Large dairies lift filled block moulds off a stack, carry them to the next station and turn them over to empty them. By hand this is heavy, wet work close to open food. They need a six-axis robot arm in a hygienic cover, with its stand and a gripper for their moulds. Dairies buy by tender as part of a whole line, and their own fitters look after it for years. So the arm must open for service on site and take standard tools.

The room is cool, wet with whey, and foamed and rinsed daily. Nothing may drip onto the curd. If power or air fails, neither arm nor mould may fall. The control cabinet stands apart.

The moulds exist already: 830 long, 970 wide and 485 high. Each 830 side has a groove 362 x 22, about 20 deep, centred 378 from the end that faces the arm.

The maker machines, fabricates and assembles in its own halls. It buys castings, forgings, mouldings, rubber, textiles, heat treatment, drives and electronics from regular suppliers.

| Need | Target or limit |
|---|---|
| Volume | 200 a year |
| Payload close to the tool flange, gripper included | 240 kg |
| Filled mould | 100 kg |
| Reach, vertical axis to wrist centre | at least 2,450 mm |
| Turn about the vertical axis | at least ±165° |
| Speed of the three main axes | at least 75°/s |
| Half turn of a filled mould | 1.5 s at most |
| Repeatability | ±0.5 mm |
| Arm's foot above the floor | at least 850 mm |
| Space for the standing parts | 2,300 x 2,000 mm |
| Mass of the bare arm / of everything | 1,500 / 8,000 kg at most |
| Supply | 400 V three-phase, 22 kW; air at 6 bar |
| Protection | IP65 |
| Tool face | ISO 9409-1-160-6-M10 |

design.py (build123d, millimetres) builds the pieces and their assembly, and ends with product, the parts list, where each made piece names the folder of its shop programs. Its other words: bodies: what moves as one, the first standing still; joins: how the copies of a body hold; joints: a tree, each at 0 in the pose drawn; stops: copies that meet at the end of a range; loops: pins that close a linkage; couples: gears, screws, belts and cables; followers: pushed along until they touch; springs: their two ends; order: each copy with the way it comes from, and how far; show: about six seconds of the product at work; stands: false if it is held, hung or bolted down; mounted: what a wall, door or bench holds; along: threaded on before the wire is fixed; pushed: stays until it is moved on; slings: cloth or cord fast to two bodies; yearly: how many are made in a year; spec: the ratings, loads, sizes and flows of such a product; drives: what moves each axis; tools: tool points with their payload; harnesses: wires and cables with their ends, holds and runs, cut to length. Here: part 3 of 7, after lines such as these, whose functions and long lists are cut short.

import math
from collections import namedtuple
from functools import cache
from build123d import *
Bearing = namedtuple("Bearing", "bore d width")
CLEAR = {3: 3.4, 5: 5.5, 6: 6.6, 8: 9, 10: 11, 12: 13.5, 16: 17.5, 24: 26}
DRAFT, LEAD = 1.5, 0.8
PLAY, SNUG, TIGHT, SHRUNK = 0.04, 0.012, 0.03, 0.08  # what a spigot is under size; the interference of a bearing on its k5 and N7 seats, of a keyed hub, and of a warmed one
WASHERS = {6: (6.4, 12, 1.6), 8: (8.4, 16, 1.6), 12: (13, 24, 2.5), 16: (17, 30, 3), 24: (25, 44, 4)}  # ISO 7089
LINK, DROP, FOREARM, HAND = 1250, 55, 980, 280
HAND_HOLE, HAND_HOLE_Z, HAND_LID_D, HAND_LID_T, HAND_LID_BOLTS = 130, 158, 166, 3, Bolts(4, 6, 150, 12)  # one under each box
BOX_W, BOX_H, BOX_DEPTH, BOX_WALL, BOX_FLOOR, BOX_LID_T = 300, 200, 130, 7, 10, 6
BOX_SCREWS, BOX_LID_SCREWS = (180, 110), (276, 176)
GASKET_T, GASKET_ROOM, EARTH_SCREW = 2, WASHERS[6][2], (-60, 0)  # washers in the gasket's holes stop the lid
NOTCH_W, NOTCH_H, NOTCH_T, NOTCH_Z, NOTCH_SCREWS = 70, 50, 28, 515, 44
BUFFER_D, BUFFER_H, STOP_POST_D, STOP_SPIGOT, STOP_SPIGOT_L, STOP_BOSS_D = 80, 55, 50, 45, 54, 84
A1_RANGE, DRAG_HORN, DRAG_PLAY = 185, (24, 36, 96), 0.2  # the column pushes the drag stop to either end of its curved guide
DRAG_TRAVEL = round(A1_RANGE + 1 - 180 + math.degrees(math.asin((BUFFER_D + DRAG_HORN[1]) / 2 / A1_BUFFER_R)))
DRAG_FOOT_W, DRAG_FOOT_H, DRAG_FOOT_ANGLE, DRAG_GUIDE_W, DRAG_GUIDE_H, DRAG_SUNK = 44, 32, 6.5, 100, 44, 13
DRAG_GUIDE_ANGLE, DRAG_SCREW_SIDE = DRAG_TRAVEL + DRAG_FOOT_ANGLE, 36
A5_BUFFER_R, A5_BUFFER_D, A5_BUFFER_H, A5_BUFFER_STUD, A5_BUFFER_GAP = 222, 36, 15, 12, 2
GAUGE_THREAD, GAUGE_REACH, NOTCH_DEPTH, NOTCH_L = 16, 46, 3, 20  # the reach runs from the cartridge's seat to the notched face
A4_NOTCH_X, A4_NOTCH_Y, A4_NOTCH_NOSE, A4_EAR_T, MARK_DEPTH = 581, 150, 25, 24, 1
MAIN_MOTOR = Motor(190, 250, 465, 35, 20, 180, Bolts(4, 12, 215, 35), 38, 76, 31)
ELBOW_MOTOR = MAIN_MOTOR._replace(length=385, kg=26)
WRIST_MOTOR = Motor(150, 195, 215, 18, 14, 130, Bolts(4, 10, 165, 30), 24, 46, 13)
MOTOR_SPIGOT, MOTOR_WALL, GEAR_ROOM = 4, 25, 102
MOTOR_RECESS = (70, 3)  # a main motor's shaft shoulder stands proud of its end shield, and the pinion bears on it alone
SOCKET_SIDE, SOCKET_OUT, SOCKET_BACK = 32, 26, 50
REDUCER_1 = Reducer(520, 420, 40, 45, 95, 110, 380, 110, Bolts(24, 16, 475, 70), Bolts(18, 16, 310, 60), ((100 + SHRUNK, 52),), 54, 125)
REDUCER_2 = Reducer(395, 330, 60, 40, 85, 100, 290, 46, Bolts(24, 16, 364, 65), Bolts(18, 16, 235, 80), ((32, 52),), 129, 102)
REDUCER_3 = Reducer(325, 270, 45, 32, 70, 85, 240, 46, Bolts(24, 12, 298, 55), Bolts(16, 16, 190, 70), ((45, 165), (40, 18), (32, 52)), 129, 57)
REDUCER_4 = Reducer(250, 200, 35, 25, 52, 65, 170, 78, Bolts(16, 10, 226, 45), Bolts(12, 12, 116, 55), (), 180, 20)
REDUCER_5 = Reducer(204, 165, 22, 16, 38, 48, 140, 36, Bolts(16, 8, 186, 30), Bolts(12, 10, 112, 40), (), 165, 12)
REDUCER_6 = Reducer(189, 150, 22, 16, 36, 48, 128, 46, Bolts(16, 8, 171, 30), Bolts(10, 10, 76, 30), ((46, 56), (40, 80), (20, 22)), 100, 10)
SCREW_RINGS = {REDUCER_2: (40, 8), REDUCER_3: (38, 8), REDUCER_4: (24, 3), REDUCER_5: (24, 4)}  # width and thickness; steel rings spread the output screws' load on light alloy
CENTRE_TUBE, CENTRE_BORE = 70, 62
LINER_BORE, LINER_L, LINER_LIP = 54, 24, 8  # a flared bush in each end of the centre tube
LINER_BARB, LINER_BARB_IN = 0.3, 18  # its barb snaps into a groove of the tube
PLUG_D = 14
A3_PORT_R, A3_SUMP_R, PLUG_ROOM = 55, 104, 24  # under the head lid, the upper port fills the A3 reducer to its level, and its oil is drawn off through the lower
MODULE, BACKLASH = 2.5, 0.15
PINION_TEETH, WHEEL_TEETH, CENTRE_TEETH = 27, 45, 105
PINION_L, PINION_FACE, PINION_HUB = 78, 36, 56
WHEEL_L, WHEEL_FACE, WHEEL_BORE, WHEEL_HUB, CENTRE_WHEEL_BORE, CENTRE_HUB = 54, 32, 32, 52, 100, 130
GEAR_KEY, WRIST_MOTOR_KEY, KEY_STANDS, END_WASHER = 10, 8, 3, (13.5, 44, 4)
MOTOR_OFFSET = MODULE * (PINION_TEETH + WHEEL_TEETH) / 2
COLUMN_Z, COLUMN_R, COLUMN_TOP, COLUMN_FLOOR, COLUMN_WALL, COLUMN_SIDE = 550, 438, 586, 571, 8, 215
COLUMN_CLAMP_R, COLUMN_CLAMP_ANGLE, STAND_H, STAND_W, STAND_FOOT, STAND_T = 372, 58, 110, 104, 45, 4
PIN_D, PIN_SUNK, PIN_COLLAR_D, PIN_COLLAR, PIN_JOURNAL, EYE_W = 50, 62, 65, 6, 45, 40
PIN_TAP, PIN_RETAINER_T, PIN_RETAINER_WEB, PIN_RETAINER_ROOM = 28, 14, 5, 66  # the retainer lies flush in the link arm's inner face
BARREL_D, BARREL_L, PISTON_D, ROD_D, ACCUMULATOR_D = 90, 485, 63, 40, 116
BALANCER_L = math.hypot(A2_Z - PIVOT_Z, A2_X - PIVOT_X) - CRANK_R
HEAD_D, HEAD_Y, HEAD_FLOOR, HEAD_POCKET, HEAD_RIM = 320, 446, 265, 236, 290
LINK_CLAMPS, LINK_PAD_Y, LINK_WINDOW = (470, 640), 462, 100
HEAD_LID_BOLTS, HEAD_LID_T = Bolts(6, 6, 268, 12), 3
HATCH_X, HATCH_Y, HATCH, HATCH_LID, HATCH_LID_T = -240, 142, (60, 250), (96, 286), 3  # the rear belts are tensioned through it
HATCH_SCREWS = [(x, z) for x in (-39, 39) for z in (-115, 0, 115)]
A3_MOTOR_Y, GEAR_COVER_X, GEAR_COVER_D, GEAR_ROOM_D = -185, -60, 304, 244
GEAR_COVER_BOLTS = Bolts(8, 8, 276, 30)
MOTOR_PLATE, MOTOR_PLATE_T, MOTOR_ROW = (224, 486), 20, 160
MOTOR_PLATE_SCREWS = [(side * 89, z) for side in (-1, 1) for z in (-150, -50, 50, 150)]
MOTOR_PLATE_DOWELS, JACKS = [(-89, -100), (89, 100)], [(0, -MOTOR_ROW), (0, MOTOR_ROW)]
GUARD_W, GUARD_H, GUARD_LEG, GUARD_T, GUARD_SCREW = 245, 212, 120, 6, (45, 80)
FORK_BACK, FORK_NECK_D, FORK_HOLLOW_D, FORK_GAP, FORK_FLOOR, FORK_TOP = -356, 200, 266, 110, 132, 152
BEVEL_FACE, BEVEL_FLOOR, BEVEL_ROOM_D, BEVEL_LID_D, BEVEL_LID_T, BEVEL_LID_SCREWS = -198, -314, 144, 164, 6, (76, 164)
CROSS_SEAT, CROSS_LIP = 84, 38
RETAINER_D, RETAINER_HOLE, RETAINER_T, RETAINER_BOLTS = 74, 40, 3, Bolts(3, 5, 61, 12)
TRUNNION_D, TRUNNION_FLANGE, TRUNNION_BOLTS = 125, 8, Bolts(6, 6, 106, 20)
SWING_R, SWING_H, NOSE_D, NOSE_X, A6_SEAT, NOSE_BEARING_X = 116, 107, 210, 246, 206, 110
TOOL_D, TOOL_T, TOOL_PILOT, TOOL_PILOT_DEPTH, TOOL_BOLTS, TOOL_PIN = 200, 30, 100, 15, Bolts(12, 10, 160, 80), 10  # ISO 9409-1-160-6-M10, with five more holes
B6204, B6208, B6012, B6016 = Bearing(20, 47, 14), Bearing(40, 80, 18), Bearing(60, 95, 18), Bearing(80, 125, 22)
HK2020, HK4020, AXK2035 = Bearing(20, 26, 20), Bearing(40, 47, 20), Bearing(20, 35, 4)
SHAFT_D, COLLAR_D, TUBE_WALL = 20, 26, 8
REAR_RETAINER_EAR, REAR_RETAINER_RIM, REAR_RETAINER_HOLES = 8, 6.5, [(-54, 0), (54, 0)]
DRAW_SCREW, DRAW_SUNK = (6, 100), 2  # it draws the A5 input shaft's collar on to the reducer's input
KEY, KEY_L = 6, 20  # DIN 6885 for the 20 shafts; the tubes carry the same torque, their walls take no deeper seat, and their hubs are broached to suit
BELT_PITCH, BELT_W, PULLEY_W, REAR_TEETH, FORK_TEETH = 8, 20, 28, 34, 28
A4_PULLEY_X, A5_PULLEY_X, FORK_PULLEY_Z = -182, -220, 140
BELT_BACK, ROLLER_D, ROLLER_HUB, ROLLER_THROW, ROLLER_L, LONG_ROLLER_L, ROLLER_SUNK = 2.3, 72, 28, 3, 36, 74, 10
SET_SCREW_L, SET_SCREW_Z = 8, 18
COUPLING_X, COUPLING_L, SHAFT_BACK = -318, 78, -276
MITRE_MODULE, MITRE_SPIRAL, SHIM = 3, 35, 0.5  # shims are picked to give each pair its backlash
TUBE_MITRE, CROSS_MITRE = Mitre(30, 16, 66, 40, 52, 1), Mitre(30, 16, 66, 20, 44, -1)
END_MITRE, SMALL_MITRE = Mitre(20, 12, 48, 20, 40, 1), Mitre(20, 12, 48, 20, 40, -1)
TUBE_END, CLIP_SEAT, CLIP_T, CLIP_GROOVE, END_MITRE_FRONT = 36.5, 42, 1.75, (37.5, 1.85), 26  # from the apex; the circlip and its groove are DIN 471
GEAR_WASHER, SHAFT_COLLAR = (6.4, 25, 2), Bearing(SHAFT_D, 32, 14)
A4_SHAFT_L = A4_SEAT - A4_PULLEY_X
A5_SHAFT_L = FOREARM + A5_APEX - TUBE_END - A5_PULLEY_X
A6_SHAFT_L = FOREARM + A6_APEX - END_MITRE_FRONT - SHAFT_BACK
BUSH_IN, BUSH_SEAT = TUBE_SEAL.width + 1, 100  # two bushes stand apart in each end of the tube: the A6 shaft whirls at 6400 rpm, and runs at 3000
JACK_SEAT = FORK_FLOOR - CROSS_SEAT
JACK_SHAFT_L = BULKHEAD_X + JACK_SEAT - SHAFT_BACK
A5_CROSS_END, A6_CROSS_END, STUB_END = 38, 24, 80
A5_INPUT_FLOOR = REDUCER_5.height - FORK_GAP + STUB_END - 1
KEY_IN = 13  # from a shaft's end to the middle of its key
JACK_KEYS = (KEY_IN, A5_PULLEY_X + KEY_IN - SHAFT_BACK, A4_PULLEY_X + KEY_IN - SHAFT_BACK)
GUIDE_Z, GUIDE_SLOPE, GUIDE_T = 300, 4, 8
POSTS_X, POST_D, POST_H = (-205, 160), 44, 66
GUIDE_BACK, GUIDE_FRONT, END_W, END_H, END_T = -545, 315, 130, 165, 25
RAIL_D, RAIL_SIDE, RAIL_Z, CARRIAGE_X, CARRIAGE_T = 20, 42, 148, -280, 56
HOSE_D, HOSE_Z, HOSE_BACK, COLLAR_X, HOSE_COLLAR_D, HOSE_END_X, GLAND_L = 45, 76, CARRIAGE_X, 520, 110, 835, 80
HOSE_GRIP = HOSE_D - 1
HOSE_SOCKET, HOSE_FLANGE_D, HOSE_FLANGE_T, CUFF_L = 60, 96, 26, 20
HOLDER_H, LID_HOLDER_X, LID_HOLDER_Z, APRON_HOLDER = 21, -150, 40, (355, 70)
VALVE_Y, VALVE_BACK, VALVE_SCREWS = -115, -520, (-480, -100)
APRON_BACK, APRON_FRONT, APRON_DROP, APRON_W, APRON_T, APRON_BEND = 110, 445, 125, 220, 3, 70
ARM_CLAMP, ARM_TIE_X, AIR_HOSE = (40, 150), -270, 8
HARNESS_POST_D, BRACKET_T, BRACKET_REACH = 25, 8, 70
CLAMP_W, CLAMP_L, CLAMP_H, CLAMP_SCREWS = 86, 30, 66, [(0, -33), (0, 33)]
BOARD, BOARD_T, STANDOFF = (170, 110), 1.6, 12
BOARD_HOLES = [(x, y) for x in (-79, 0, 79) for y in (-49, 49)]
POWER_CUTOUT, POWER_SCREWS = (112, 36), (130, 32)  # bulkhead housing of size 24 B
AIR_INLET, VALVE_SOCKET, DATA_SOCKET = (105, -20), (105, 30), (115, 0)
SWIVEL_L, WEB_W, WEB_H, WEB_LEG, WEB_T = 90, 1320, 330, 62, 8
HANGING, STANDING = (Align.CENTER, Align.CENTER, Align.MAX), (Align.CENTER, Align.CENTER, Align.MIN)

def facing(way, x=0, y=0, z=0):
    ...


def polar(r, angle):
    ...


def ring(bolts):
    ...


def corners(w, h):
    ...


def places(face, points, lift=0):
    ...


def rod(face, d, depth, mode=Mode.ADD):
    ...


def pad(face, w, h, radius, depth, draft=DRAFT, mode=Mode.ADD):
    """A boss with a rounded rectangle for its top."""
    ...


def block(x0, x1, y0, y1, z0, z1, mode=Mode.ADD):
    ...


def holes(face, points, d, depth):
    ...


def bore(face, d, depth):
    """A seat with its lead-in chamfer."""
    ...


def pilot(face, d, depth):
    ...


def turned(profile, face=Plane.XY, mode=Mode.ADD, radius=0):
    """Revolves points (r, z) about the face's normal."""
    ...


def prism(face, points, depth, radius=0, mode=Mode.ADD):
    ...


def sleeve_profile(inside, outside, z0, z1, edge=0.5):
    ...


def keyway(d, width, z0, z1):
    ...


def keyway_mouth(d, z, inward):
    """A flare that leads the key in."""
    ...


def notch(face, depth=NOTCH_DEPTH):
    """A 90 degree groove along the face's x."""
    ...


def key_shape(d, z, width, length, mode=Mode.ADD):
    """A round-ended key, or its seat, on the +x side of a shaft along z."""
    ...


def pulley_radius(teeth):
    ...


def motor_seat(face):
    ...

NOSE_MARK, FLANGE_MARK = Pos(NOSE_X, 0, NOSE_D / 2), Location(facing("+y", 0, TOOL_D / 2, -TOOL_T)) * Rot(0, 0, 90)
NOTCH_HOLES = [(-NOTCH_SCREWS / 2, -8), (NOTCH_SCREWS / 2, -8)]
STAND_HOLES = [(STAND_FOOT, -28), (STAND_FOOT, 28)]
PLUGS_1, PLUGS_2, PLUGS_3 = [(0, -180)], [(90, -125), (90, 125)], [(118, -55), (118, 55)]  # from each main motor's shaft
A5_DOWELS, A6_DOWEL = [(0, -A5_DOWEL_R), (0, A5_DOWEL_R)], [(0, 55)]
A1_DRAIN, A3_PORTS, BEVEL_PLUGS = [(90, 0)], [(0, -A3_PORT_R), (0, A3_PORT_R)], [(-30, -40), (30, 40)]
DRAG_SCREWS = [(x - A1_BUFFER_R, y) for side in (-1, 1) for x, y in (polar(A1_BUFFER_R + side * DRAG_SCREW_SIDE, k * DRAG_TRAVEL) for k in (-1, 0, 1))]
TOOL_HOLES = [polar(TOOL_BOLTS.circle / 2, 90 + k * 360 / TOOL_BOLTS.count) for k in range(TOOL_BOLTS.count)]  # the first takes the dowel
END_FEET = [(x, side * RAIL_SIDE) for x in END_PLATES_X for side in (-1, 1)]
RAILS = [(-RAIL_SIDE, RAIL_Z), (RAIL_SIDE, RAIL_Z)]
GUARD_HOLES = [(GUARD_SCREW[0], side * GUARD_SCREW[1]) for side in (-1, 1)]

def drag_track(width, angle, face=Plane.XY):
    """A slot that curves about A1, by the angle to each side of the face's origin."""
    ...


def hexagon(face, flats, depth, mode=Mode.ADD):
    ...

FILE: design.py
def make_key():
    """DIN 6885 A."""
    with BuildPart() as part:
        key_shape(0, 0, KEY, KEY_L)
    return part.part


def make_circlip():
    """DIN 471, 40 x 1.75."""
    r = CLIP_GROOVE[0] / 2
    with BuildPart() as part:
        with BuildSketch():
            with Locations((0, 1)):
                Circle(r + 3.5)
            with Locations((0, -r)):
                Rectangle(16, 11)
            Circle(r, mode=Mode.SUBTRACT)
            with Locations((0, -r)):
                Rectangle(5.6, 14, mode=Mode.SUBTRACT)
            with Locations((-5.4, -r - 3), (5.4, -r - 3)):
                Circle(1.25, mode=Mode.SUBTRACT)
        extrude(amount=CLIP_T)
    return part.part


def make_shaft_collar():
    """DIN 705 A."""
    with BuildPart() as part:
        turned(sleeve_profile(SHAFT_D + PLAY, SHAFT_COLLAR.d, 0, SHAFT_COLLAR.width))
        rod(facing("+x", z=SHAFT_COLLAR.width / 2), 6, SHAFT_COLLAR.d, Mode.SUBTRACT)
    return part.part


def make_oil_plug():
    """DIN 908, with its sealing ring."""
    with BuildPart() as part:
        turned([(0, -12), (PLUG_D / 2, -12), (PLUG_D / 2, 0), (9.5, 0), (9.5, 4.5), (0, 4.5)])
        hexagon(facing("+z", z=4.5), 6, 7, Mode.SUBTRACT)
    return part.part


def make_gauge_cartridge():
    with BuildPart() as part:
        turned([(0, -43), (2, -41), (2, -30), (GAUGE_THREAD / 2, -30), (GAUGE_THREAD / 2, 0), (10, 0), (10, 26), (8, 28), (0, 28)])
        hexagon(facing("-z"), 24, 8)
    return part.part


def make_buffer():
    with BuildPart() as part:
        turned(sleeve_profile(STOP_POST_D - 1, BUFFER_D, 0, BUFFER_H, 2))
    return part.part


def make_wrist_buffer():
    with BuildPart() as part:
        turned(sleeve_profile(0, A5_BUFFER_D, 0, A5_BUFFER_H, 1))
        rod(Plane.XY, 8, A5_BUFFER_STUD)
    return part.part


def make_harness_clamp(d):
    """DIN 3015 block; the harness runs along x."""
    with BuildPart() as part:
        pad(facing("+z", z=CLAMP_H), CLAMP_L, CLAMP_W, 6, CLAMP_H, 0)
        rod(facing("+x", CLAMP_L / 2, 0, CLAMP_H / 2), d, CLAMP_L, Mode.SUBTRACT)
        holes(facing("-z"), CLAMP_SCREWS, CLEAR[6], CLAMP_H)
    return part.part


# Servomotors: the flange lies on z = 0, the shaft points to -z

def motor_socket(motor, side):
    """Mouth of the power (-1) or resolver (1) socket: straight on wrist motors, angled toward the flange on the others."""
    if motor is not WRIST_MOTOR:
        return facing("-z", motor.square / 2 + SOCKET_OUT, side * SOCKET_SIDE, motor.length - SOCKET_BACK)
    return facing("+x", motor.square / 2 + SOCKET_OUT, side * SOCKET_SIDE, motor.length - SOCKET_BACK / 2)


@cache
def make_motor_housing(motor):
    half, length, notch = motor.square / 2, motor.length, ring(motor.bolts)[0][0] - motor.bolts.d - 2
    with BuildPart() as part:
        with BuildSketch():
            Rectangle(motor.square, motor.square)
            Circle(motor.corner / 2, mode=Mode.INTERSECT)
        extrude(amount=motor.flange)
        for z0, z1, inset in ((motor.flange, 0.2 * length, 0), (0.2 * length, 0.68 * length, 2), (0.68 * length, length, 0)):  # end shield, stator, brake housing
            with BuildSketch(Plane.XY.offset(z0)) as body:
                Rectangle(2 * (half - inset), 2 * notch)
                Rectangle(2 * notch, 2 * (half - inset))
                chamfer(body.vertices(), 6)
            extrude(amount=z1 - z0)
        rod(Plane.XY, motor.spigot - PLAY, MOTOR_SPIGOT)
        if motor is not WRIST_MOTOR:
            rod(facing("-z", z=-MOTOR_SPIGOT), *MOTOR_RECESS, Mode.SUBTRACT)
        turned(sleeve_profile(0, motor.square - 44, length - 5, length + motor.cap, 5))
        holes(facing("-z"), ring(motor.bolts), CLEAR[motor.bolts.d], motor.flange)
        for side in (-1, 1):
            rod(facing("+x", half + SOCKET_OUT, side * SOCKET_SIDE, length - SOCKET_BACK / 2), 23, SOCKET_OUT + 1)
            if motor is not WRIST_MOTOR:
                rod(motor_socket(motor, side), 26, 42)
            if motor is ELBOW_MOTOR:
                rod(facing("+z", GUARD_SCREW[0], side * GUARD_SCREW[1], length), 6, 14, Mode.SUBTRACT)
        journal = motor.shaft / 2 + 3.05
        turned([(0, -5), (journal, -5), (journal, 28), (half - 18, 28), (half - 18, length - 16), (30, length - 16), (30, length + 4), (10.05, length + 4),
                (10.05, length + 12.1), (0, length + 12.1)], mode=Mode.SUBTRACT)
    return part.part


@cache
def make_motor_rotor(motor):
    end, r, stack = -MOTOR_SPIGOT - motor.shaft_length, motor.shaft / 2, round(0.64 * motor.length)
    with BuildPart() as part:
        turned([(0, end), (r - 1, end), (r, end + 1), (r, -MOTOR_SPIGOT), (r + 3, -MOTOR_SPIGOT), (r + 3, 28.1), (r + 8, 28.1), (r + 8, 48), (motor.square / 4, 48),
                (motor.square / 4, stack), (10, stack), (10, motor.length + 12), (0, motor.length + 12)])
        rod(facing("-z", z=stack + 20), motor.square * 0.6, 6)  # brake disc
        key_shape(motor.shaft, end + motor.shaft_length / 2, WRIST_MOTOR_KEY if motor is WRIST_MOTOR else GEAR_KEY, motor.shaft_length - 12)
        if motor is not WRIST_MOTOR:
            rod(facing("-z", z=end), 12, 30, Mode.SUBTRACT)
    return part.part


def motor_ring(inside, outside, z0, z1):
    with BuildPart() as part:
        turned(sleeve_profile(inside, outside, z0, z1, 2))
    return part.part


@cache
def make_motor_stator(motor):
    return motor_ring(motor.square / 2 + 2, motor.square - 36, 36, round(0.64 * motor.length) + 12)


@cache
def make_motor_brake(motor):
    return motor_ring(26, motor.square - 36, round(0.64 * motor.length) + 26.4, motor.length - 16)


@cache
def make_motor_resolver(motor):
    return motor_ring(21, 60, motor.length - 14, motor.length + 4)


# Cycloidal reducers: the case's flange lies on z = 0, the output looks to +z

def main_bearing(reducer):
    """Size of the two angular bearings, and where they stand."""
    depth = (reducer.spigot - reducer.carrier) // 4 + 8
    return Bearing(reducer.carrier - 16, reducer.carrier - 16 + 2 * depth, depth), (4 - reducer.sunk, reducer.case - 4 - depth)


def bearing_rooms(reducer):
    bearing, heights = main_bearing(reducer)
    for z in heights:
        turned(sleeve_profile(bearing.bore - 0.1, bearing.d, z - 0.05, z + bearing.width + 0.05, 0.2), mode=Mode.SUBTRACT)


def make_reducer_case(reducer):
    with BuildPart() as part:
        turned(sleeve_profile(reducer.carrier + 0.1, reducer.spigot - PLAY, -reducer.sunk, reducer.case, 1))
        turned(sleeve_profile(reducer.spigot - 6, reducer.d, 0, reducer.flange, 1))
        if reducer is REDUCER_5:  # its oil is shut off from the mitre gears
            rod(facing("-z", z=-reducer.sunk), reducer.carrier + 6, 2.5)
        bearing_rooms(reducer)
        holes(facing("-z"), ring(reducer.case_bolts), CLEAR[reducer.case_bolts.d], reducer.flange)
    return part.part

def make_reducer_carrier(reducer):
    output, bolts = facing("+z", z=reducer.height), reducer.output_bolts
    with BuildPart() as part:
        turned(sleeve_profile(reducer.hub + 0.1, reducer.carrier - PLAY, 3 - reducer.sunk, reducer.height, 1))
        rod(facing("-z", z=3.9), reducer.hub + 13, 12.2, Mode.SUBTRACT)
        bearing_rooms(reducer)
        holes(output, ring(bolts), bolts.d, 2 * bolts.d + 2)
        if reducer is REDUCER_1:  # the centre tube keeps the oil from the harness
            rod(output, reducer.hub + 10, 10)
            rod(output, CENTRE_TUBE, reducer.height + reducer.sunk + GEAR_ROOM - 4)
            rod(output, CENTRE_BORE, 400, Mode.SUBTRACT)
            for mouth in (output, facing("-z", z=4 - reducer.sunk - GEAR_ROOM)):
                rod(mouth.offset(0.2 - LINER_BARB_IN), CENTRE_BORE + 1, 4, Mode.SUBTRACT)
            holes(output, A1_DRAIN, PLUG_D, 16)
            holes(output, A1_DRAIN, 10, reducer.height + reducer.sunk)
        if reducer in (REDUCER_2, REDUCER_3):  # a cap shuts its middle
            rod(output, reducer.hub + 10, 10)
        if reducer is REDUCER_3:  # the suction way slants to the lowest place
            holes(output, A3_PORTS, PLUG_D, 16)
            holes(output, A3_PORTS[:1], 8, reducer.height + reducer.sunk)
            start, sump = Vector(0, A3_PORT_R, reducer.height - 14), Vector(0, A3_SUMP_R, -reducer.sunk)
            rod(Plane(start, z_dir=start - sump), 8, (start - sump).length, Mode.SUBTRACT)
        if reducer in (REDUCER_5, REDUCER_6):
            holes(output, A5_DOWELS if reducer is REDUCER_5 else A6_DOWEL, 8, 12)
    return part.part


def make_reducer_input(reducer):
    end = -reducer.sunk + (3 if reducer is REDUCER_5 else 0)
    with BuildPart() as part:
        rod(facing("-z", z=end), reducer.hub, reducer.case - end)
        rod(facing("-z", z=4), reducer.hub + 12, 12)
        for d, length in reducer.tail:
            turned(sleeve_profile(0, d, end - length, end + 1))
            end -= length
        if reducer is REDUCER_1:
            key_shape(CENTRE_WHEEL_BORE, end + 26, GEAR_KEY, 44)
            rod(facing("-z", z=end), CENTRE_TUBE + 4, 400, Mode.SUBTRACT)
        if reducer in (REDUCER_2, REDUCER_3):
            key_shape(WHEEL_BORE, end + 26, GEAR_KEY, 44)
            rod(facing("-z", z=end), 12, 30, Mode.SUBTRACT)
        if reducer is REDUCER_4:
            bore(facing("-z", z=end), B6012.bore + PLAY, reducer.sunk + 2)
            keyway(B6012.bore, KEY, end, 0)
            keyway_mouth(B6012.bore, end, 1)
            rod(facing("-z", z=end), 46, 200, Mode.SUBTRACT)
        if reducer is REDUCER_5:  # driven through its carrier
            top, floor = reducer.height - 1, A5_INPUT_FLOOR
            rod(facing("+z", z=top), reducer.hub, 20)
            bore(facing("+z", z=top), SHAFT_D + PLAY, top - floor)
            keyway(SHAFT_D, KEY, floor, top)
            keyway_mouth(SHAFT_D, top, -1)
            rod(facing("+z", z=floor), DRAW_SCREW[0], 18, Mode.SUBTRACT)
        if reducer is REDUCER_6:
            key_shape(SHAFT_D, end + 11, KEY, KEY_L)
            rod(facing("-z", z=end), 6, 18, Mode.SUBTRACT)
    return part.part


# Gears

def flank(teeth, module, backlash, steps=4):
    """Involute from root to tip: (radius, angle from the tooth's middle)."""
    pitch = module * teeth / 2
    base = pitch * math.cos(math.radians(20))
    unwound = lambda r: math.sqrt(max(r / base, 1) ** 2 - 1) - math.acos(min(base / r, 1))
    radii = [pitch - 1.25 * module + 2.25 * module * k / steps for k in range(steps + 1)]
    return [(r, math.degrees((math.pi * module / 2 - backlash) / (2 * pitch) + unwound(pitch) - unwound(r))) for r in radii]


def spur_profile(teeth, face, length, hub, inside):
    tip, r = MODULE * (teeth + 2) / 2, inside / 2
    return [(r + LEAD, 0), (hub / 2, 0), (hub / 2, length - face), (tip, length - face), (tip, length), (r + LEAD, length), (r, length - LEAD), (r, LEAD)]


def make_spur_gear(teeth, face, length, hub, inside):
    side, step = flank(teeth, MODULE, BACKLASH), 360 / teeth
    with BuildPart() as part:
        with BuildSketch(Plane.XY.offset(length - face)):
            with BuildLine():
                for k in range(teeth):
                    rising, falling = ([polar(r, k * step + way * a) for r, a in side] for way in (-1, 1))
                    Spline(rising)
                    ThreePointArc(rising[-1], polar(side[-1][0], k * step), falling[-1])
                    Spline(falling)
                    Line(falling[0], polar(side[0][0], (k + 1) * step - side[0][1]))
            make_face()
        extrude(amount=face, dir=(0, 0, 1))
        rod(facing("-z"), hub, length - face)
        bore(facing("-z"), inside, length)
        bore(facing("+z", z=length), inside, 2)
        keyway(inside, GEAR_KEY, 0, length)
    return part.part


PINION = (PINION_TEETH, PINION_FACE, PINION_L, PINION_HUB, MAIN_MOTOR.shaft)
INPUT_WHEEL = (WHEEL_TEETH, WHEEL_FACE, WHEEL_L, WHEEL_HUB, WHEEL_BORE)
CENTRE_WHEEL = (CENTRE_TEETH, WHEEL_FACE, WHEEL_L, CENTRE_HUB, CENTRE_WHEEL_BORE)


def make_pinion():
    return make_spur_gear(*PINION)


def make_input_wheel():
    return make_spur_gear(*INPUT_WHEEL)


def make_centre_wheel():
    return make_spur_gear(*CENTRE_WHEEL)


def hub_screw(gear):
    """Where a cross shaft's gear has its set screw, over the key."""
    return facing("+x", SHAFT_D / 2 + KEY_STANDS + SET_SCREW_L, 0, gear.back - gear.teeth // 4)


@cache
def make_mitre_gear(gear):
    """The cone's apex is the origin, and the hub lies along +z. The teeth of a pair wind opposite ways."""
    r, slant = MITRE_MODULE * gear.teeth / 2, math.sqrt(0.5)
    inner, drop = 1 - gear.face * slant / r, 1.25 * MITRE_MODULE * slant
    side = flank(gear.teeth / slant, MITRE_MODULE, BACKLASH)
    side = [(side[0][0] - 1, side[0][1]), *side[1:]]
    flat = [polar(radius, -a) for radius, a in side] + [polar(radius, a) for radius, a in side[::-1]]
    heel = [Vector(u * slant, v, 2 * r - u * slant) for u, v in flat]
    middle, wind = (1 + inner) / 2, gear.hand * math.degrees(math.tan(math.radians(MITRE_SPIRAL)) / slant)
    tooth = Solid.make_loft([Wire.make_polygon([(p * share).rotate(Axis.Z, wind * math.log(share / middle)) for p in heel]) for share in (inner + 0.01, middle, 0.99)])
    with BuildPart() as part:
        turned([(0, (r + 2 * drop) * inner), ((r - 2 * drop) * inner, (r + 2 * drop) * inner), ((r - drop) * inner, (r + drop) * inner), (r - drop, r + drop),
                (r - 3 * drop, r + 3 * drop), (gear.hub / 2, r + 3 * drop), (gear.hub / 2, gear.back), (0, gear.back)])
        with PolarLocations(0, gear.teeth):
            add(tooth)
        bore(facing("+z", z=gear.back), gear.bore + SNUG, gear.back)
        keyway(gear.bore, KEY, 0, gear.back)
        if gear is TUBE_MITRE:
            rod(facing("-z"), 55, CLIP_SEAT, Mode.SUBTRACT)
        elif gear is END_MITRE:
            rod(facing("-z"), GEAR_WASHER[1] + 4, END_MITRE_FRONT, Mode.SUBTRACT)
        else:
            rod(hub_screw(gear).offset(4), 6, SET_SCREW_L + 4, Mode.SUBTRACT)
    return part.part


@cache
def make_pulley(teeth, inside, flanged):
    """One pulley of each pair has no flanges, and the belt is slid onto it."""
    r = pulley_radius(teeth)
    with BuildPart() as part:
        with BuildSketch(Plane.XY.offset(3)):
            Circle(r)
            with PolarLocations(r - 0.9, teeth):
                Circle(2.6, mode=Mode.SUBTRACT)
        extrude(amount=PULLEY_W - 6)
        for z in (1.5, PULLEY_W - 3) if flanged else ():
            rod(facing("-z", z=z), 2 * r + 7, 1.5)
        rod(facing("-z"), inside + 8, PULLEY_W)
        rod(facing("-z"), inside + SNUG, PULLEY_W, Mode.SUBTRACT)
        keyway(inside, KEY, 0, PULLEY_W)
        rod(facing("+x", z=SET_SCREW_Z), 6, r, Mode.SUBTRACT)
    return part.part


@cache
def make_tension_roller(length):
    """Turned on its eccentric until the belt is taut, then clamped by its screw. Roller and eccentric are one"""
    with BuildPart() as part:
        rod(facing("-z", -ROLLER_THROW), ROLLER_HUB, length)
        turned(sleeve_profile(0, ROLLER_D, length - 30, length - 2), facing("+z", -ROLLER_THROW))
        rod(facing("-z"), 10.2, length, Mode.SUBTRACT)
        rod(facing("+z", z=length), 17, ROLLER_SUNK, Mode.SUBTRACT)
    return part.part


def belt_loop(belt, r):
    """What a layer of the belt encloses that lies at radius r on the pulleys."""
    half, reach = abs(belt.span) / 2, pulley_radius(belt.teeth) + BELT_BACK + ROLLER_D / 2
    dip = math.degrees(math.asin(reach / math.hypot(half, belt.roller)) - math.atan2(belt.roller, half))
    (px, py), (qx, qy) = polar(r, 90 - dip), polar(reach - r, 90 - dip)
    with BuildSketch(facing("+z", belt.span / 2, 0, (PULLEY_W - BELT_W) / 2)) as loop:
        with BuildLine():
            Line((-half, -r), (half, -r))
            ThreePointArc((-qx, belt.roller - qy), (0, belt.roller - reach + r), (qx, belt.roller - qy))
            for side in (-1, 1):
                ThreePointArc((side * half, -r), (side * (half + r), 0), (side * (half - px), py))
                Line((side * (half - px), py), (side * qx, belt.roller - qy))
        make_face()
    return loop.sketch


def make_belt(belt):
    """Runs round the origin and x = span, and under its roller. Its teeth are left off"""
    r = pulley_radius(belt.teeth)
    with BuildPart() as part:
        extrude(belt_loop(belt, r + BELT_BACK), BELT_W, dir=(0, 0, 1))
        extrude(belt_loop(belt, r + 0.05), BELT_W, dir=(0, 0, 1), mode=Mode.SUBTRACT)
    return part.part


def make_coupling():
    """Its elastomer spider takes up what motor and shaft are out of line. Hubs and spider are one"""
    depth = SHAFT_BACK - COUPLING_X
    with BuildPart() as part:
        turned(sleeve_profile(SHAFT_D - TIGHT, 55, 0, COUPLING_L))
        turned(sleeve_profile(52, 60, 30, COUPLING_L - 30), mode=Mode.SUBTRACT)
        bore(facing("-z"), WRIST_MOTOR.shaft, depth)
        keyway(WRIST_MOTOR.shaft, WRIST_MOTOR_KEY, 0, depth)
        keyway(SHAFT_D, KEY, depth, COUPLING_L)
    return part.part


# Shafts, along z, with their keyseats on +x

def bar_profile(d, length, inside=0):
    return [*sleeve_profile(0, d, 0, length, LEAD)[:4], (inside / 2, length), (inside / 2, 0)]


A4_PROFILE = bar_profile(B6012.bore, A4_SHAFT_L, B6012.bore - 2 * TUBE_WALL)
A5_PROFILE = bar_profile(B6208.bore, A5_SHAFT_L, B6208.bore - 2 * TUBE_WALL)
A6_PROFILE = bar_profile(SHAFT_D, A6_SHAFT_L)
CLIP_Z = A5_SHAFT_L + TUBE_END - CLIP_SEAT
A4_KEYS, A5_KEYS, A6_KEYS = (KEY_IN, A4_SHAFT_L - KEY_IN), (KEY_IN, CLIP_Z - KEY_IN + 1), (KEY_IN, A6_SHAFT_L - KEY_IN + 1.5)


def keyed_shaft(profile, d, keys):
    with BuildPart() as part:
        turned(profile)
        for z in keys:
            key_shape(d, z, KEY, KEY_L, Mode.SUBTRACT)
    return part.part


def make_a4_shaft():
    with BuildPart() as part:
        add(keyed_shaft(A4_PROFILE, B6012.bore, A4_KEYS))
        bore(facing("-z"), HK4020.d, HK4020.width)
    return part.part


def make_a5_shaft():
    with BuildPart() as part:
        add(keyed_shaft(A5_PROFILE, B6208.bore, A5_KEYS))
        with BuildSketch(Plane.XY.offset(CLIP_Z)):
            Circle(B6208.bore)
            Circle(CLIP_GROOVE[0] / 2, mode=Mode.SUBTRACT)
        extrude(amount=CLIP_GROOVE[1], mode=Mode.SUBTRACT)
        for end in (facing("-z"), facing("+z", z=A5_SHAFT_L)):
            bore(end, HK2020.d, BUSH_SEAT)
    return part.part


def make_a6_shaft():
    with BuildPart() as part:
        add(keyed_shaft(A6_PROFILE, SHAFT_D, A6_KEYS))
        rod(facing("+z", z=A6_SHAFT_L), 6, 18, Mode.SUBTRACT)
    return part.part


def collared_profile(start, collar, end):
    r, (low, high) = SHAFT_D / 2, collar
    return [(0, start), (r - 0.5, start), (r, start + 0.5), (r, low), (COLLAR_D / 2, low), (COLLAR_D / 2, high - 1.5), (COLLAR_D / 2 - 0.5, high), (r, high),
            (r, end - 0.5), (r - 0.5, end), (0, end)]


JACK_PROFILE = collared_profile(0, (JACK_SHAFT_L - JACK_SEAT + B6204.width, JACK_SHAFT_L - B6204.width), JACK_SHAFT_L)


def make_jack_shaft():
    return keyed_shaft(JACK_PROFILE, SHAFT_D, JACK_KEYS)


CROSS_TOP = FORK_PULLEY_Z + PULLEY_W
CROSS_BEARINGS = (CROSS_SEAT, FORK_FLOOR - B6204.width)
CROSS_COLLAR, STUB_COLLAR = (CROSS_SEAT + B6204.width, CROSS_BEARINGS[1]), (FORK_GAP - 1, FORK_PULLEY_Z)


def cross_profile(end, collar=CROSS_COLLAR):
    return collared_profile(end, collar, CROSS_TOP)


def cross_shaft(end, collar=CROSS_COLLAR):
    """Measured from its mitre gear's apex."""
    return keyed_shaft(cross_profile(end, collar), SHAFT_D, (end + KEY_IN, CROSS_TOP - KEY_IN))


def make_a5_cross_shaft():
    return cross_shaft(A5_CROSS_END)


def make_a6_cross_shaft():
    return cross_shaft(A6_CROSS_END)


def make_a5_input_shaft():
    """It slides into the reducer, and comes out by its pulley once the draw screw is undone."""
    top = facing("+z", z=CROSS_TOP)
    with BuildPart() as part:
        add(cross_shaft(STUB_END, STUB_COLLAR))
        rod(top, CLEAR[DRAW_SCREW[0]], CROSS_TOP - STUB_END, Mode.SUBTRACT)
        rod(top, 11, DRAW_SUNK, Mode.SUBTRACT)
    return part.part


# Turned pieces

def spacer_profile(gear):
    return sleeve_profile(SHAFT_D + 0.5, 28, gear.back + SHIM, CROSS_SEAT)


def make_spacer(gear):
    with BuildPart() as part:
        turned(spacer_profile(gear))
    return part.part


def make_a5_spacer():
    return make_spacer(CROSS_MITRE)


def make_a6_spacer():
    return make_spacer(SMALL_MITRE)


TRUNNION_PROFILE = [(CROSS_LIP / 2, CROSS_SEAT - 4), (B6016.bore / 2 - 1, CROSS_SEAT - 4), (B6016.bore / 2, CROSS_SEAT - 3), (B6016.bore / 2, FORK_FLOOR - TRUNNION_FLANGE),
                    (TRUNNION_D / 2, FORK_FLOOR - TRUNNION_FLANGE), (TRUNNION_D / 2, FORK_FLOOR), (B6204.d / 2 + LEAD, FORK_FLOOR), (B6204.d / 2, FORK_FLOOR - LEAD),
                    (B6204.d / 2, CROSS_SEAT), (CROSS_LIP / 2, CROSS_SEAT)]
PIN_TOP = PIN_COLLAR + EYE_W + 0.4
PIN_PROFILE = [(0, -PIN_SUNK), (PIN_D / 2 - 1, -PIN_SUNK), ((PIN_D + SHRUNK) / 2, 3 - PIN_SUNK), ((PIN_D + SHRUNK) / 2, 0), (PIN_COLLAR_D / 2, 0), (PIN_COLLAR_D / 2, PIN_COLLAR),
               (PIN_JOURNAL / 2 - TIGHT, PIN_COLLAR), (PIN_JOURNAL / 2 - TIGHT, PIN_TOP - 1), (PIN_JOURNAL / 2 - 1, PIN_TOP), (0, PIN_TOP)]
CAP_PROFILE = sleeve_profile(CLEAR[12], PIN_COLLAR_D, 0, 6)
PIN_RETAINER_PROFILE = [*sleeve_profile(0, PIN_COLLAR_D, 0, PIN_RETAINER_T)[:4], (10, PIN_RETAINER_T), (10, PIN_RETAINER_WEB), (CLEAR[12] / 2, PIN_RETAINER_WEB), *CAP_PROFILE[-2:]]
TOOL_FLOOR = A6_SEAT + REDUCER_6.height - HAND
TOOL_PROFILE = [(0, TOOL_FLOOR), ((REDUCER_6.carrier + PLAY) / 2, TOOL_FLOOR), ((REDUCER_6.carrier + PLAY) / 2, LEAD - TOOL_T), (REDUCER_6.carrier / 2 + LEAD, -TOOL_T),
                *sleeve_profile(0, TOOL_D, -TOOL_T, 0, 1)[:4], (TOOL_PILOT / 2 + LEAD, 0), (TOOL_PILOT / 2, -LEAD), (TOOL_PILOT / 2, -TOOL_PILOT_DEPTH), (0, -TOOL_PILOT_DEPTH)]
GUIDE_POST = (POST_D, POST_H, 24, 41, 10)
STOP_POST_PROFILE = [(0, -STOP_SPIGOT_L), (STOP_SPIGOT / 2 - 1, -STOP_SPIGOT_L), ((STOP_SPIGOT + SHRUNK) / 2, 3 - STOP_SPIGOT_L), ((STOP_SPIGOT + SHRUNK) / 2, 0),
                     (STOP_POST_D / 2, 0), (STOP_POST_D / 2, BUFFER_H - 2), (STOP_POST_D / 2 - 2, BUFFER_H), (0, BUFFER_H)]
LINER_PROFILE = [(LINER_BORE / 2 + 1, -LINER_L), (CENTRE_BORE / 2 - 1, -LINER_L), (CENTRE_BORE / 2 + LINER_BARB, -LINER_BARB_IN - 1), (CENTRE_BORE / 2 + LINER_BARB, -LINER_BARB_IN),
                 ((CENTRE_BORE + SHRUNK) / 2, -LINER_BARB_IN), ((CENTRE_BORE + SHRUNK) / 2, 0), (CENTRE_TUBE / 2 - 1, 0),
                 (CENTRE_TUBE / 2 - 1, LINER_LIP), (LINER_BORE / 2 + 5, LINER_LIP), (LINER_BORE / 2 + 2, LINER_LIP - 3), (LINER_BORE / 2, -4), (LINER_BORE / 2, 4 - LINER_L)]
HARNESS_POST = (HARNESS_POST_D, LINK_PAD_Y - BRACKET_T - COLUMN_SIDE - BUFFER_H, 23, 22, 10)
HOSE_COLLAR_PROFILE = [(HOSE_GRIP / 2, -45), (HOSE_COLLAR_D / 2 - 6, -45), (HOSE_COLLAR_D / 2, -39), (HOSE_COLLAR_D / 2, 39), (HOSE_COLLAR_D / 2 - 6, 45), (HOSE_GRIP / 2, 45)]
GEAR_COVER_PROFILE = [(0, -5), (GEAR_ROOM_D / 2 + 2, -5), (GEAR_ROOM_D / 2 + 3 - TIGHT, -4), (GEAR_ROOM_D / 2 + 3 - TIGHT, 0), (GEAR_COVER_D / 2, 0),
                      (GEAR_COVER_D / 2, MOTOR_WALL - 4), (GEAR_COVER_D / 2 - 4, MOTOR_WALL), (0, MOTOR_WALL)]


def post_profile(d, height, stud):
    return [(0, -stud), (6.5, -stud), (8, 1.5 - stud), (8, -5), (6.5, -5), (6.5, 0), *sleeve_profile(0, d, 0, height, 1)[:5]]


def post(d, height, stud, flats, thread):
    """Stud M16 below, a tapped hole above, and two flats for the spanner."""
    with BuildPart() as part:
        turned(post_profile(d, height, stud))
        rod(facing("+z", z=height), thread, thread + 14, Mode.SUBTRACT)
        for x in (flats / 2, -flats / 2 - 5):
            block(x, x + 5, -d, d, height - 26, height - 10, Mode.SUBTRACT)
    return part.part


def make_stop_post():
    """Its spigot is shrunk into the casting, and takes the blow on the buffer. The thread takes a puller, or the harness post."""
    with BuildPart() as part:
        turned(STOP_POST_PROFILE)
        rod(facing("+z", z=BUFFER_H), 16, 30, Mode.SUBTRACT)
    return part.part


def make_tube_liner():
    with BuildPart() as part:
        turned(LINER_PROFILE)
    return part.part


def make_trunnion():
    with BuildPart() as part:
        turned(TRUNNION_PROFILE)
        holes(facing("+z", z=FORK_FLOOR), ring(TRUNNION_BOLTS), CLEAR[6], TRUNNION_FLANGE)
        holes(facing("+z", z=FORK_FLOOR), ring(RETAINER_BOLTS), 5, 14)
    return part.part


def make_balancer_pin():
    with BuildPart() as part:
        turned(PIN_PROFILE)
        for end in (facing("+z", z=PIN_TOP), facing("-z", z=-PIN_SUNK)):
            rod(end, 12, PIN_TAP, Mode.SUBTRACT)
    return part.part


def make_pin_cap():
    with BuildPart() as part:
        turned(CAP_PROFILE)
    return part.part


def make_pin_retainer():
    """Its screw draws the crank pin's collar on to the link arm, whose light alloy eases its grip when warm"""
    with BuildPart() as part:
        turned(PIN_RETAINER_PROFILE)
    return part.part


def make_tool_flange():
    with BuildPart() as part:
        turned(TOOL_PROFILE)
        holes(Plane.XY, ring(REDUCER_6.output_bolts), CLEAR[10], TOOL_T)
        holes(Plane.XY, TOOL_HOLES[1:], TOOL_BOLTS.d, 22)
        holes(Plane.XY, TOOL_HOLES[:1], TOOL_PIN, 12)
        holes(facing("-z", z=TOOL_FLOOR), [(x, -y) for x, y in A6_DOWEL], 8, 12)
        notch(FLANGE_MARK, MARK_DEPTH)
    return part.part


def make_elbow_gear_cover():
    motor = facing("+z", -MOTOR_OFFSET - GEAR_COVER_X, 0, MOTOR_WALL)
    with BuildPart() as part:
        turned(GEAR_COVER_PROFILE)
        motor_seat(motor)
        holes(motor, PLUGS_3, PLUG_D, MOTOR_WALL + 5)
        holes(facing("+z", z=MOTOR_WALL), ring(GEAR_COVER_BOLTS), CLEAR[8], MOTOR_WALL)
        holes(facing("+z", z=MOTOR_WALL), ring(GEAR_COVER_BOLTS), 15, 10)
    return part.part


def make_motor_plate():
    top = facing("+z", z=MOTOR_PLATE_T)
    with BuildPart() as part:
        pad(top, *MOTOR_PLATE, 50, MOTOR_PLATE_T, 0)
        for motor in places(top, [(0, k * MOTOR_ROW) for k in (-1, 0, 1)]):
            pilot(motor, WRIST_MOTOR.spigot, MOTOR_SPIGOT + 1)
            rod(motor, 64, MOTOR_PLATE_T, Mode.SUBTRACT)
            holes(motor, ring(WRIST_MOTOR.bolts), 10, MOTOR_PLATE_T)
        holes(top, MOTOR_PLATE_SCREWS, CLEAR[10], MOTOR_PLATE_T)
        holes(top, MOTOR_PLATE_DOWELS, 10, MOTOR_PLATE_T)
    return part.part


def notch_block(nose):
    """The gauge pin finds an axis's zero in its groove."""
    edge = NOTCH_H / 2 + nose
    with BuildPart() as part:
        block(-NOTCH_W / 2, NOTCH_W / 2, -NOTCH_H / 2, edge, 0, NOTCH_T)
        prism(facing("+z", z=NOTCH_T), [(-3, edge), (0, edge - 3), (3, edge)], NOTCH_T, mode=Mode.SUBTRACT)
        holes(facing("+z", z=NOTCH_T), NOTCH_HOLES, CLEAR[8], NOTCH_T)
    return part.part


def make_notch_block():
    return notch_block(0)


def make_wrist_notch_block():
    return notch_block(A4_NOTCH_NOSE)


def make_drag_stop():
    with BuildPart() as part:
        extrude(drag_track(DRAG_FOOT_W, DRAG_FOOT_ANGLE), DRAG_FOOT_H, dir=(0, 0, 1))
        pad(facing("-z"), *DRAG_HORN[:2], 6, DRAG_HORN[2], 0)
    return part.part


DRAG_POCKET, DRAG_SLOT = (DRAG_FOOT_W + 2 * DRAG_PLAY, DRAG_GUIDE_ANGLE), (DRAG_HORN[0] + 2, DRAG_TRAVEL + 3)


def make_drag_guide():
    top = facing("+z", z=DRAG_GUIDE_H)
    with BuildPart() as part:
        extrude(drag_track(DRAG_GUIDE_W, DRAG_GUIDE_ANGLE), DRAG_GUIDE_H, dir=(0, 0, 1))
        extrude(drag_track(*DRAG_POCKET), DRAG_FOOT_H + 2 * DRAG_PLAY, dir=(0, 0, 1), mode=Mode.SUBTRACT)
        extrude(drag_track(*DRAG_SLOT), DRAG_GUIDE_H, dir=(0, 0, 1), mode=Mode.SUBTRACT)
        holes(top, DRAG_SCREWS, CLEAR[12], DRAG_GUIDE_H)
        holes(top, DRAG_SCREWS, 20, DRAG_SUNK)
    return part.part


# Counterbalance: its rear eye is the origin, its rod points along x

def make_balancer_barrel():
    with BuildPart() as part:
        turned(sleeve_profile(0, 140, -EYE_W / 2, EYE_W / 2, 4), facing("+y"))
        turned([(0, 50), (18, 50), (BARREL_D / 2, 82), (BARREL_D / 2, BARREL_L - 10), (BARREL_D / 2 - 10, BARREL_L), (0, BARREL_L)], facing("+x"))
        block(262, 310, -32, 32, -135, 135)
        for side in (-1, 1):  # gas accumulators on the oil block
            turned([(0, 100), (ACCUMULATOR_D / 2, 100), (ACCUMULATOR_D / 2, 245), (0, 245)], facing("+x", z=side * 106), radius=50)
            rod(facing("+x", 270, 0, side * 106), 36, 40)
        rod(facing("+y", 286, 58, 102), 40, 18)  # gauge on its stem, and the drain valve with the hand pump's coupling
        rod(facing("+y", 286, 42, 102), 14, 14)
        rod(facing("+y", 286, 56, 60), 18, 28)
        rod(facing("+x", BARREL_L - 40), PISTON_D + 0.1, BARREL_L - 130, Mode.SUBTRACT)
        rod(facing("+x", BARREL_L), ROD_D + 0.1, 50, Mode.SUBTRACT)
        rod(facing("+y", y=EYE_W), PIN_JOURNAL, 2 * EYE_W, Mode.SUBTRACT)
    return part.part


def make_balancer_rod():
    with BuildPart() as part:
        rod(facing("-x", 100), PISTON_D, 40)
        rod(facing("-x", 100), ROD_D, BALANCER_L - 145)
        rod(facing("+x", BALANCER_L), ROD_D - 8, 60)
        turned(sleeve_profile(0, 84, -EYE_W / 2, EYE_W / 2, 3), facing("+y", BALANCER_L))
        rod(facing("+y", BALANCER_L, EYE_W), PIN_JOURNAL, 2 * EYE_W, Mode.SUBTRACT)
    return part.part


# Lids, brackets and sockets

def box_lid():
    pad(facing("+z", z=BOX_LID_T), BOX_W, BOX_H, 14, BOX_LID_T, 0)
    holes(facing("-z"), corners(*BOX_LID_SCREWS), CLEAR[6], BOX_LID_T)


def make_box_gasket():
    with BuildPart() as part:
        pad(facing("-z"), BOX_W, BOX_H, 14, GASKET_T, 0)
        with BuildSketch() as opening:
            Rectangle(BOX_W - 2 * BOX_WALL, BOX_H - 2 * BOX_WALL)
            chamfer(opening.vertices(), 28)
        extrude(amount=GASKET_T, mode=Mode.SUBTRACT)
        holes(facing("-z"), corners(*BOX_LID_SCREWS), WASHERS[6][1] + 0.5, GASKET_T)
    return part.part


def make_connector_lid():
    with BuildPart() as part:
        box_lid()
        pad(facing("-z"), *POWER_CUTOUT, 3, BOX_LID_T, 0, Mode.SUBTRACT)
        holes(facing("-z"), corners(*POWER_SCREWS), 5, BOX_LID_T)
        holes(facing("+z", z=BOX_LID_T), [AIR_INLET, VALVE_SOCKET], 16, BOX_LID_T)
    return part.part


def make_converter_lid():
    with BuildPart() as part:
        box_lid()
        holes(facing("-z"), BOARD_HOLES, 3, BOX_LID_T)
        holes(facing("-z"), [DATA_SOCKET], 16, BOX_LID_T)
    return part.part


def make_power_socket():
    with BuildPart() as part:
        pad(facing("+z", z=4), POWER_SCREWS[0] + 12, 44, 5, 4, 0)
        pad(facing("+z", z=28), POWER_SCREWS[0] - 11, 43, 5, 24, 0)
        pad(Plane.XY, POWER_CUTOUT[0] - 2, POWER_CUTOUT[1] - 2, 3, 16, 0)
        pad(facing("+z", z=28), POWER_CUTOUT[0] - 2, POWER_CUTOUT[1] - 2, 3, 12, 0, Mode.SUBTRACT)
        holes(facing("+z", z=4), corners(*POWER_SCREWS), CLEAR[5], 4)
    return part.part


def make_panel_fitting(d, length):
    """Round socket or air inlet on a thread M16 x 1."""
    with BuildPart() as part:
        rod(Plane.XY, 16, 12)
        hexagon(facing("-z"), d + 4, 5)
        rod(facing("-z"), d, length)
        rod(facing("+z", z=length), d - 6, length - 6, Mode.SUBTRACT)
        rod(facing("+z", z=length), 6, length + 12, Mode.SUBTRACT)
    return part.part


def make_standoff():
    with BuildPart() as part:
        hexagon(facing("-z"), 5.5, STANDOFF)
        rod(Plane.XY, 3, BOX_LID_T)
        rod(facing("+z", z=STANDOFF), 3, 7, Mode.SUBTRACT)
    return part.part


def make_converter_board():
    with BuildPart() as part:
        Box(*BOARD, BOARD_T, align=STANDING)
        holes(facing("-z"), BOARD_HOLES, 3.2, BOARD_T)
    return part.part


def make_head_lid():
    with BuildPart() as part:
        rod(facing("-z"), HEAD_RIM, HEAD_LID_T)
        holes(facing("-z"), ring(HEAD_LID_BOLTS), CLEAR[6], HEAD_LID_T)
    return part.part


def make_hand_lid():
    with BuildPart() as part:
        rod(facing("-z"), HAND_LID_D, HAND_LID_T)
        holes(facing("-z"), ring(HAND_LID_BOLTS), CLEAR[6], HAND_LID_T)
    return part.part

def make_hatch_lid():
    with BuildPart() as part:
        pad(facing("-z"), *HATCH_LID, 24, HATCH_LID_T, 0)
        holes(facing("-z"), HATCH_SCREWS, CLEAR[6], HATCH_LID_T)
    return part.part


def ring_size(reducer):
    """Inside, outside and thickness of the ring under its output screws. That of A4 reaches over the fork's bearing, and holds it in its seat."""
    (width, thickness), circle = SCREW_RINGS[reducer], reducer.output_bolts.circle
    return B6208.d - 8 if reducer is REDUCER_4 else circle - width, circle + width, thickness


def screw_ring(reducer):
    inside, outside, thickness = ring_size(reducer)
    with BuildPart() as part:
        rod(facing("-z"), outside, thickness)
        rod(facing("-z"), inside, thickness, Mode.SUBTRACT)
        holes(facing("+z", z=thickness), ring(reducer.output_bolts), CLEAR[reducer.output_bolts.d], thickness)
    return part.part


def make_a2_screw_ring():
    return screw_ring(REDUCER_2)


def make_a3_screw_ring():
    return screw_ring(REDUCER_3)


def make_a4_screw_ring():
    return screw_ring(REDUCER_4)


def make_a5_screw_ring():
    return screw_ring(REDUCER_5)


def make_bevel_lid():
    with BuildPart() as part:
        with BuildSketch():
            Circle(BEVEL_LID_D / 2)
            RectangleRounded(BEVEL_LID_SCREWS[0] + 22, BEVEL_LID_SCREWS[1] + 22, 11)
        extrude(amount=BEVEL_LID_T)
        holes(facing("-z"), corners(*BEVEL_LID_SCREWS), CLEAR[6], BEVEL_LID_T)
        holes(facing("+z", z=BEVEL_LID_T), BEVEL_PLUGS, PLUG_D, BEVEL_LID_T)
    return part.part


def make_bearing_retainer():
    with BuildPart() as part:
        rod(facing("-z"), RETAINER_D, RETAINER_T)
        rod(facing("-z"), RETAINER_HOLE, RETAINER_T, Mode.SUBTRACT)
        holes(facing("+z", z=RETAINER_T), ring(RETAINER_BOLTS), CLEAR[5], RETAINER_T)
    return part.part


def retainer_outline(bearing):
    """An oval flange."""
    r, reach = bearing.d / 2 + REAR_RETAINER_RIM, REAR_RETAINER_HOLES[1][0]
    slope = math.asin((r - REAR_RETAINER_EAR) / reach)
    x, y = r / math.sin(slope), r / math.cos(slope)
    with BuildSketch() as outline:
        Polygon((x, 0), (0, y), (-x, 0), (0, -y))
        fillet(outline.vertices().filter_by(lambda corner: abs(corner.Y) < 1), REAR_RETAINER_EAR)
        fillet(outline.vertices().filter_by(lambda corner: abs(corner.X) < 1), r)
    return outline.sketch


def rear_retainer(bearing):
    """Holds an outer ring in the forearm's bulkhead, however warm this gets."""
    with BuildPart() as part:
        extrude(retainer_outline(bearing), RETAINER_T)
        rod(facing("-z"), bearing.d - 8, RETAINER_T, Mode.SUBTRACT)
        holes(facing("-z"), REAR_RETAINER_HOLES, CLEAR[6], RETAINER_T)
    return part.part


def make_jack_retainer():
    return rear_retainer(B6204)


def make_a4_retainer():
    return rear_retainer(B6012)


def bend_radius(thickness):
    return thickness if thickness < 6 else 2 * thickness


def bent_strip(path, thickness, width, radius=None):
    """Sheet along a path (x, z) in its middle, as wide as width about y = 0."""
    with BuildSketch(Plane.XZ) as edge:
        with BuildLine():
            FilletPolyline(*path, radius=(radius or bend_radius(thickness)) + thickness / 2)
        trace(line_width=thickness)
    extrude(edge.sketch, width / 2, both=True, dir=(0, 1, 0))


STAND_PATH = [(-CLAMP_L / 2, STAND_H - STAND_T / 2), (24, STAND_H - STAND_T / 2), (24, STAND_T / 2), (STAND_FOOT + 12, STAND_T / 2)]
GUARD_PATH = [(GUARD_SCREW[0] - 30, GUARD_T / 2), (GUARD_W, GUARD_T / 2), (GUARD_W, -GUARD_LEG)]
WEB_PATH = [(-WEB_H / 2, -WEB_LEG), (-WEB_H / 2, WEB_T / 2), (WEB_H / 2, WEB_T / 2), (WEB_H / 2, -WEB_LEG)]


def make_clamp_stand():
    with BuildPart() as part:
        bent_strip(STAND_PATH, STAND_T, STAND_W)
        holes(facing("-z"), STAND_HOLES, CLEAR[8], STAND_T)
        holes(facing("+z", z=STAND_H), CLAMP_SCREWS, CLEAR[6], STAND_T)
    return part.part


def make_plug_guard():
    with BuildPart() as part:
        bent_strip(GUARD_PATH, GUARD_T, GUARD_H)
        pad(facing("-z"), 156, 142, 30, GUARD_T, 0, Mode.SUBTRACT)
        rod(facing("-z"), MAIN_MOTOR.square - 38, GUARD_T, Mode.SUBTRACT)
        holes(facing("-z"), GUARD_HOLES, CLEAR[6], GUARD_T)
    return part.part


def make_harness_bracket():
    top, x, y = facing("+z", z=BRACKET_T), CLAMP_L / 2, CLAMP_W / 2 + 2
    with BuildPart() as part:
        prism(top, [(-x, -y), (x, -y), (BRACKET_REACH + 16, -14), (BRACKET_REACH + 16, 14), (x, y), (-x, y)], BRACKET_T, 8)
        holes(top, [(BRACKET_REACH, 0)], CLEAR[10], BRACKET_T)
        holes(top, CLAMP_SCREWS, 6, BRACKET_T)
    return part.part


def make_harness_post():
    """Stands on the A3 stop, and carries the harness past the link arm's head."""
    return post(*HARNESS_POST)


# Hose guide

def make_guide_post():
    return post(*GUIDE_POST)


def make_guide_plate():
    top, (x, y), w = facing("+z", z=GUIDE_T), ARM_CLAMP, END_W / 2
    with BuildPart() as part:
        prism(top, [(GUIDE_BACK, VALVE_Y - 30), (-50, VALVE_Y - 30), (30, -w), (GUIDE_FRONT, -w), (GUIDE_FRONT, w), (x + 60, w), (x + 20, y + 48), (x - 20, y + 48),
                    (x - 60, w), (ARM_TIE_X + 40, w), (ARM_TIE_X + 15, y + 32), (ARM_TIE_X - 15, y + 32), (ARM_TIE_X - 40, w), (GUIDE_BACK, w)], GUIDE_T, 8)
        holes(top, [(ARM_TIE_X, y - 16), (ARM_TIE_X, y + 16)], 9, GUIDE_T)
        holes(top, [(x, 0) for x in POSTS_X], CLEAR[10], GUIDE_T)
        holes(top, END_FEET, CLEAR[8], GUIDE_T)
        holes(top, [(x, y + v) for _, v in CLAMP_SCREWS] + [(u, VALVE_Y) for u in VALVE_SCREWS], 6, GUIDE_T)
    return part.part


def make_guide_end():
    face = facing("+x", END_T / 2)
    with BuildPart() as part:
        prism(face, [(-END_W / 2, GUIDE_T), (END_W / 2, GUIDE_T), (END_W / 2, GUIDE_T + END_H), (-END_W / 2, GUIDE_T + END_H)], END_T, 12)
        holes(face, [*RAILS, (0, RAIL_Z)], CLEAR[8], END_T)
        bore(Location(face) * Pos(0, HOSE_Z), HOSE_SOCKET, END_T)
        holes(facing("-z", z=GUIDE_T), [(0, -RAIL_SIDE), (0, RAIL_SIDE)], 8, 24)
    return part.part


APRON_PATH = [(APRON_BACK, -APRON_T / 2), (APRON_FRONT, -APRON_T / 2), (APRON_FRONT, -APRON_DROP)]


def make_guide_apron():
    """Keeps the cover from folding in under the guide."""
    with BuildPart() as part:
        bent_strip(APRON_PATH, APRON_T, APRON_W, APRON_BEND)
        holes(Plane.XY, [*END_FEET[2:], APRON_HOLDER], CLEAR[8], APRON_T)
        holes(Plane.XY, [(POSTS_X[1], 0)], POST_D + 2, APRON_T)
    return part.part
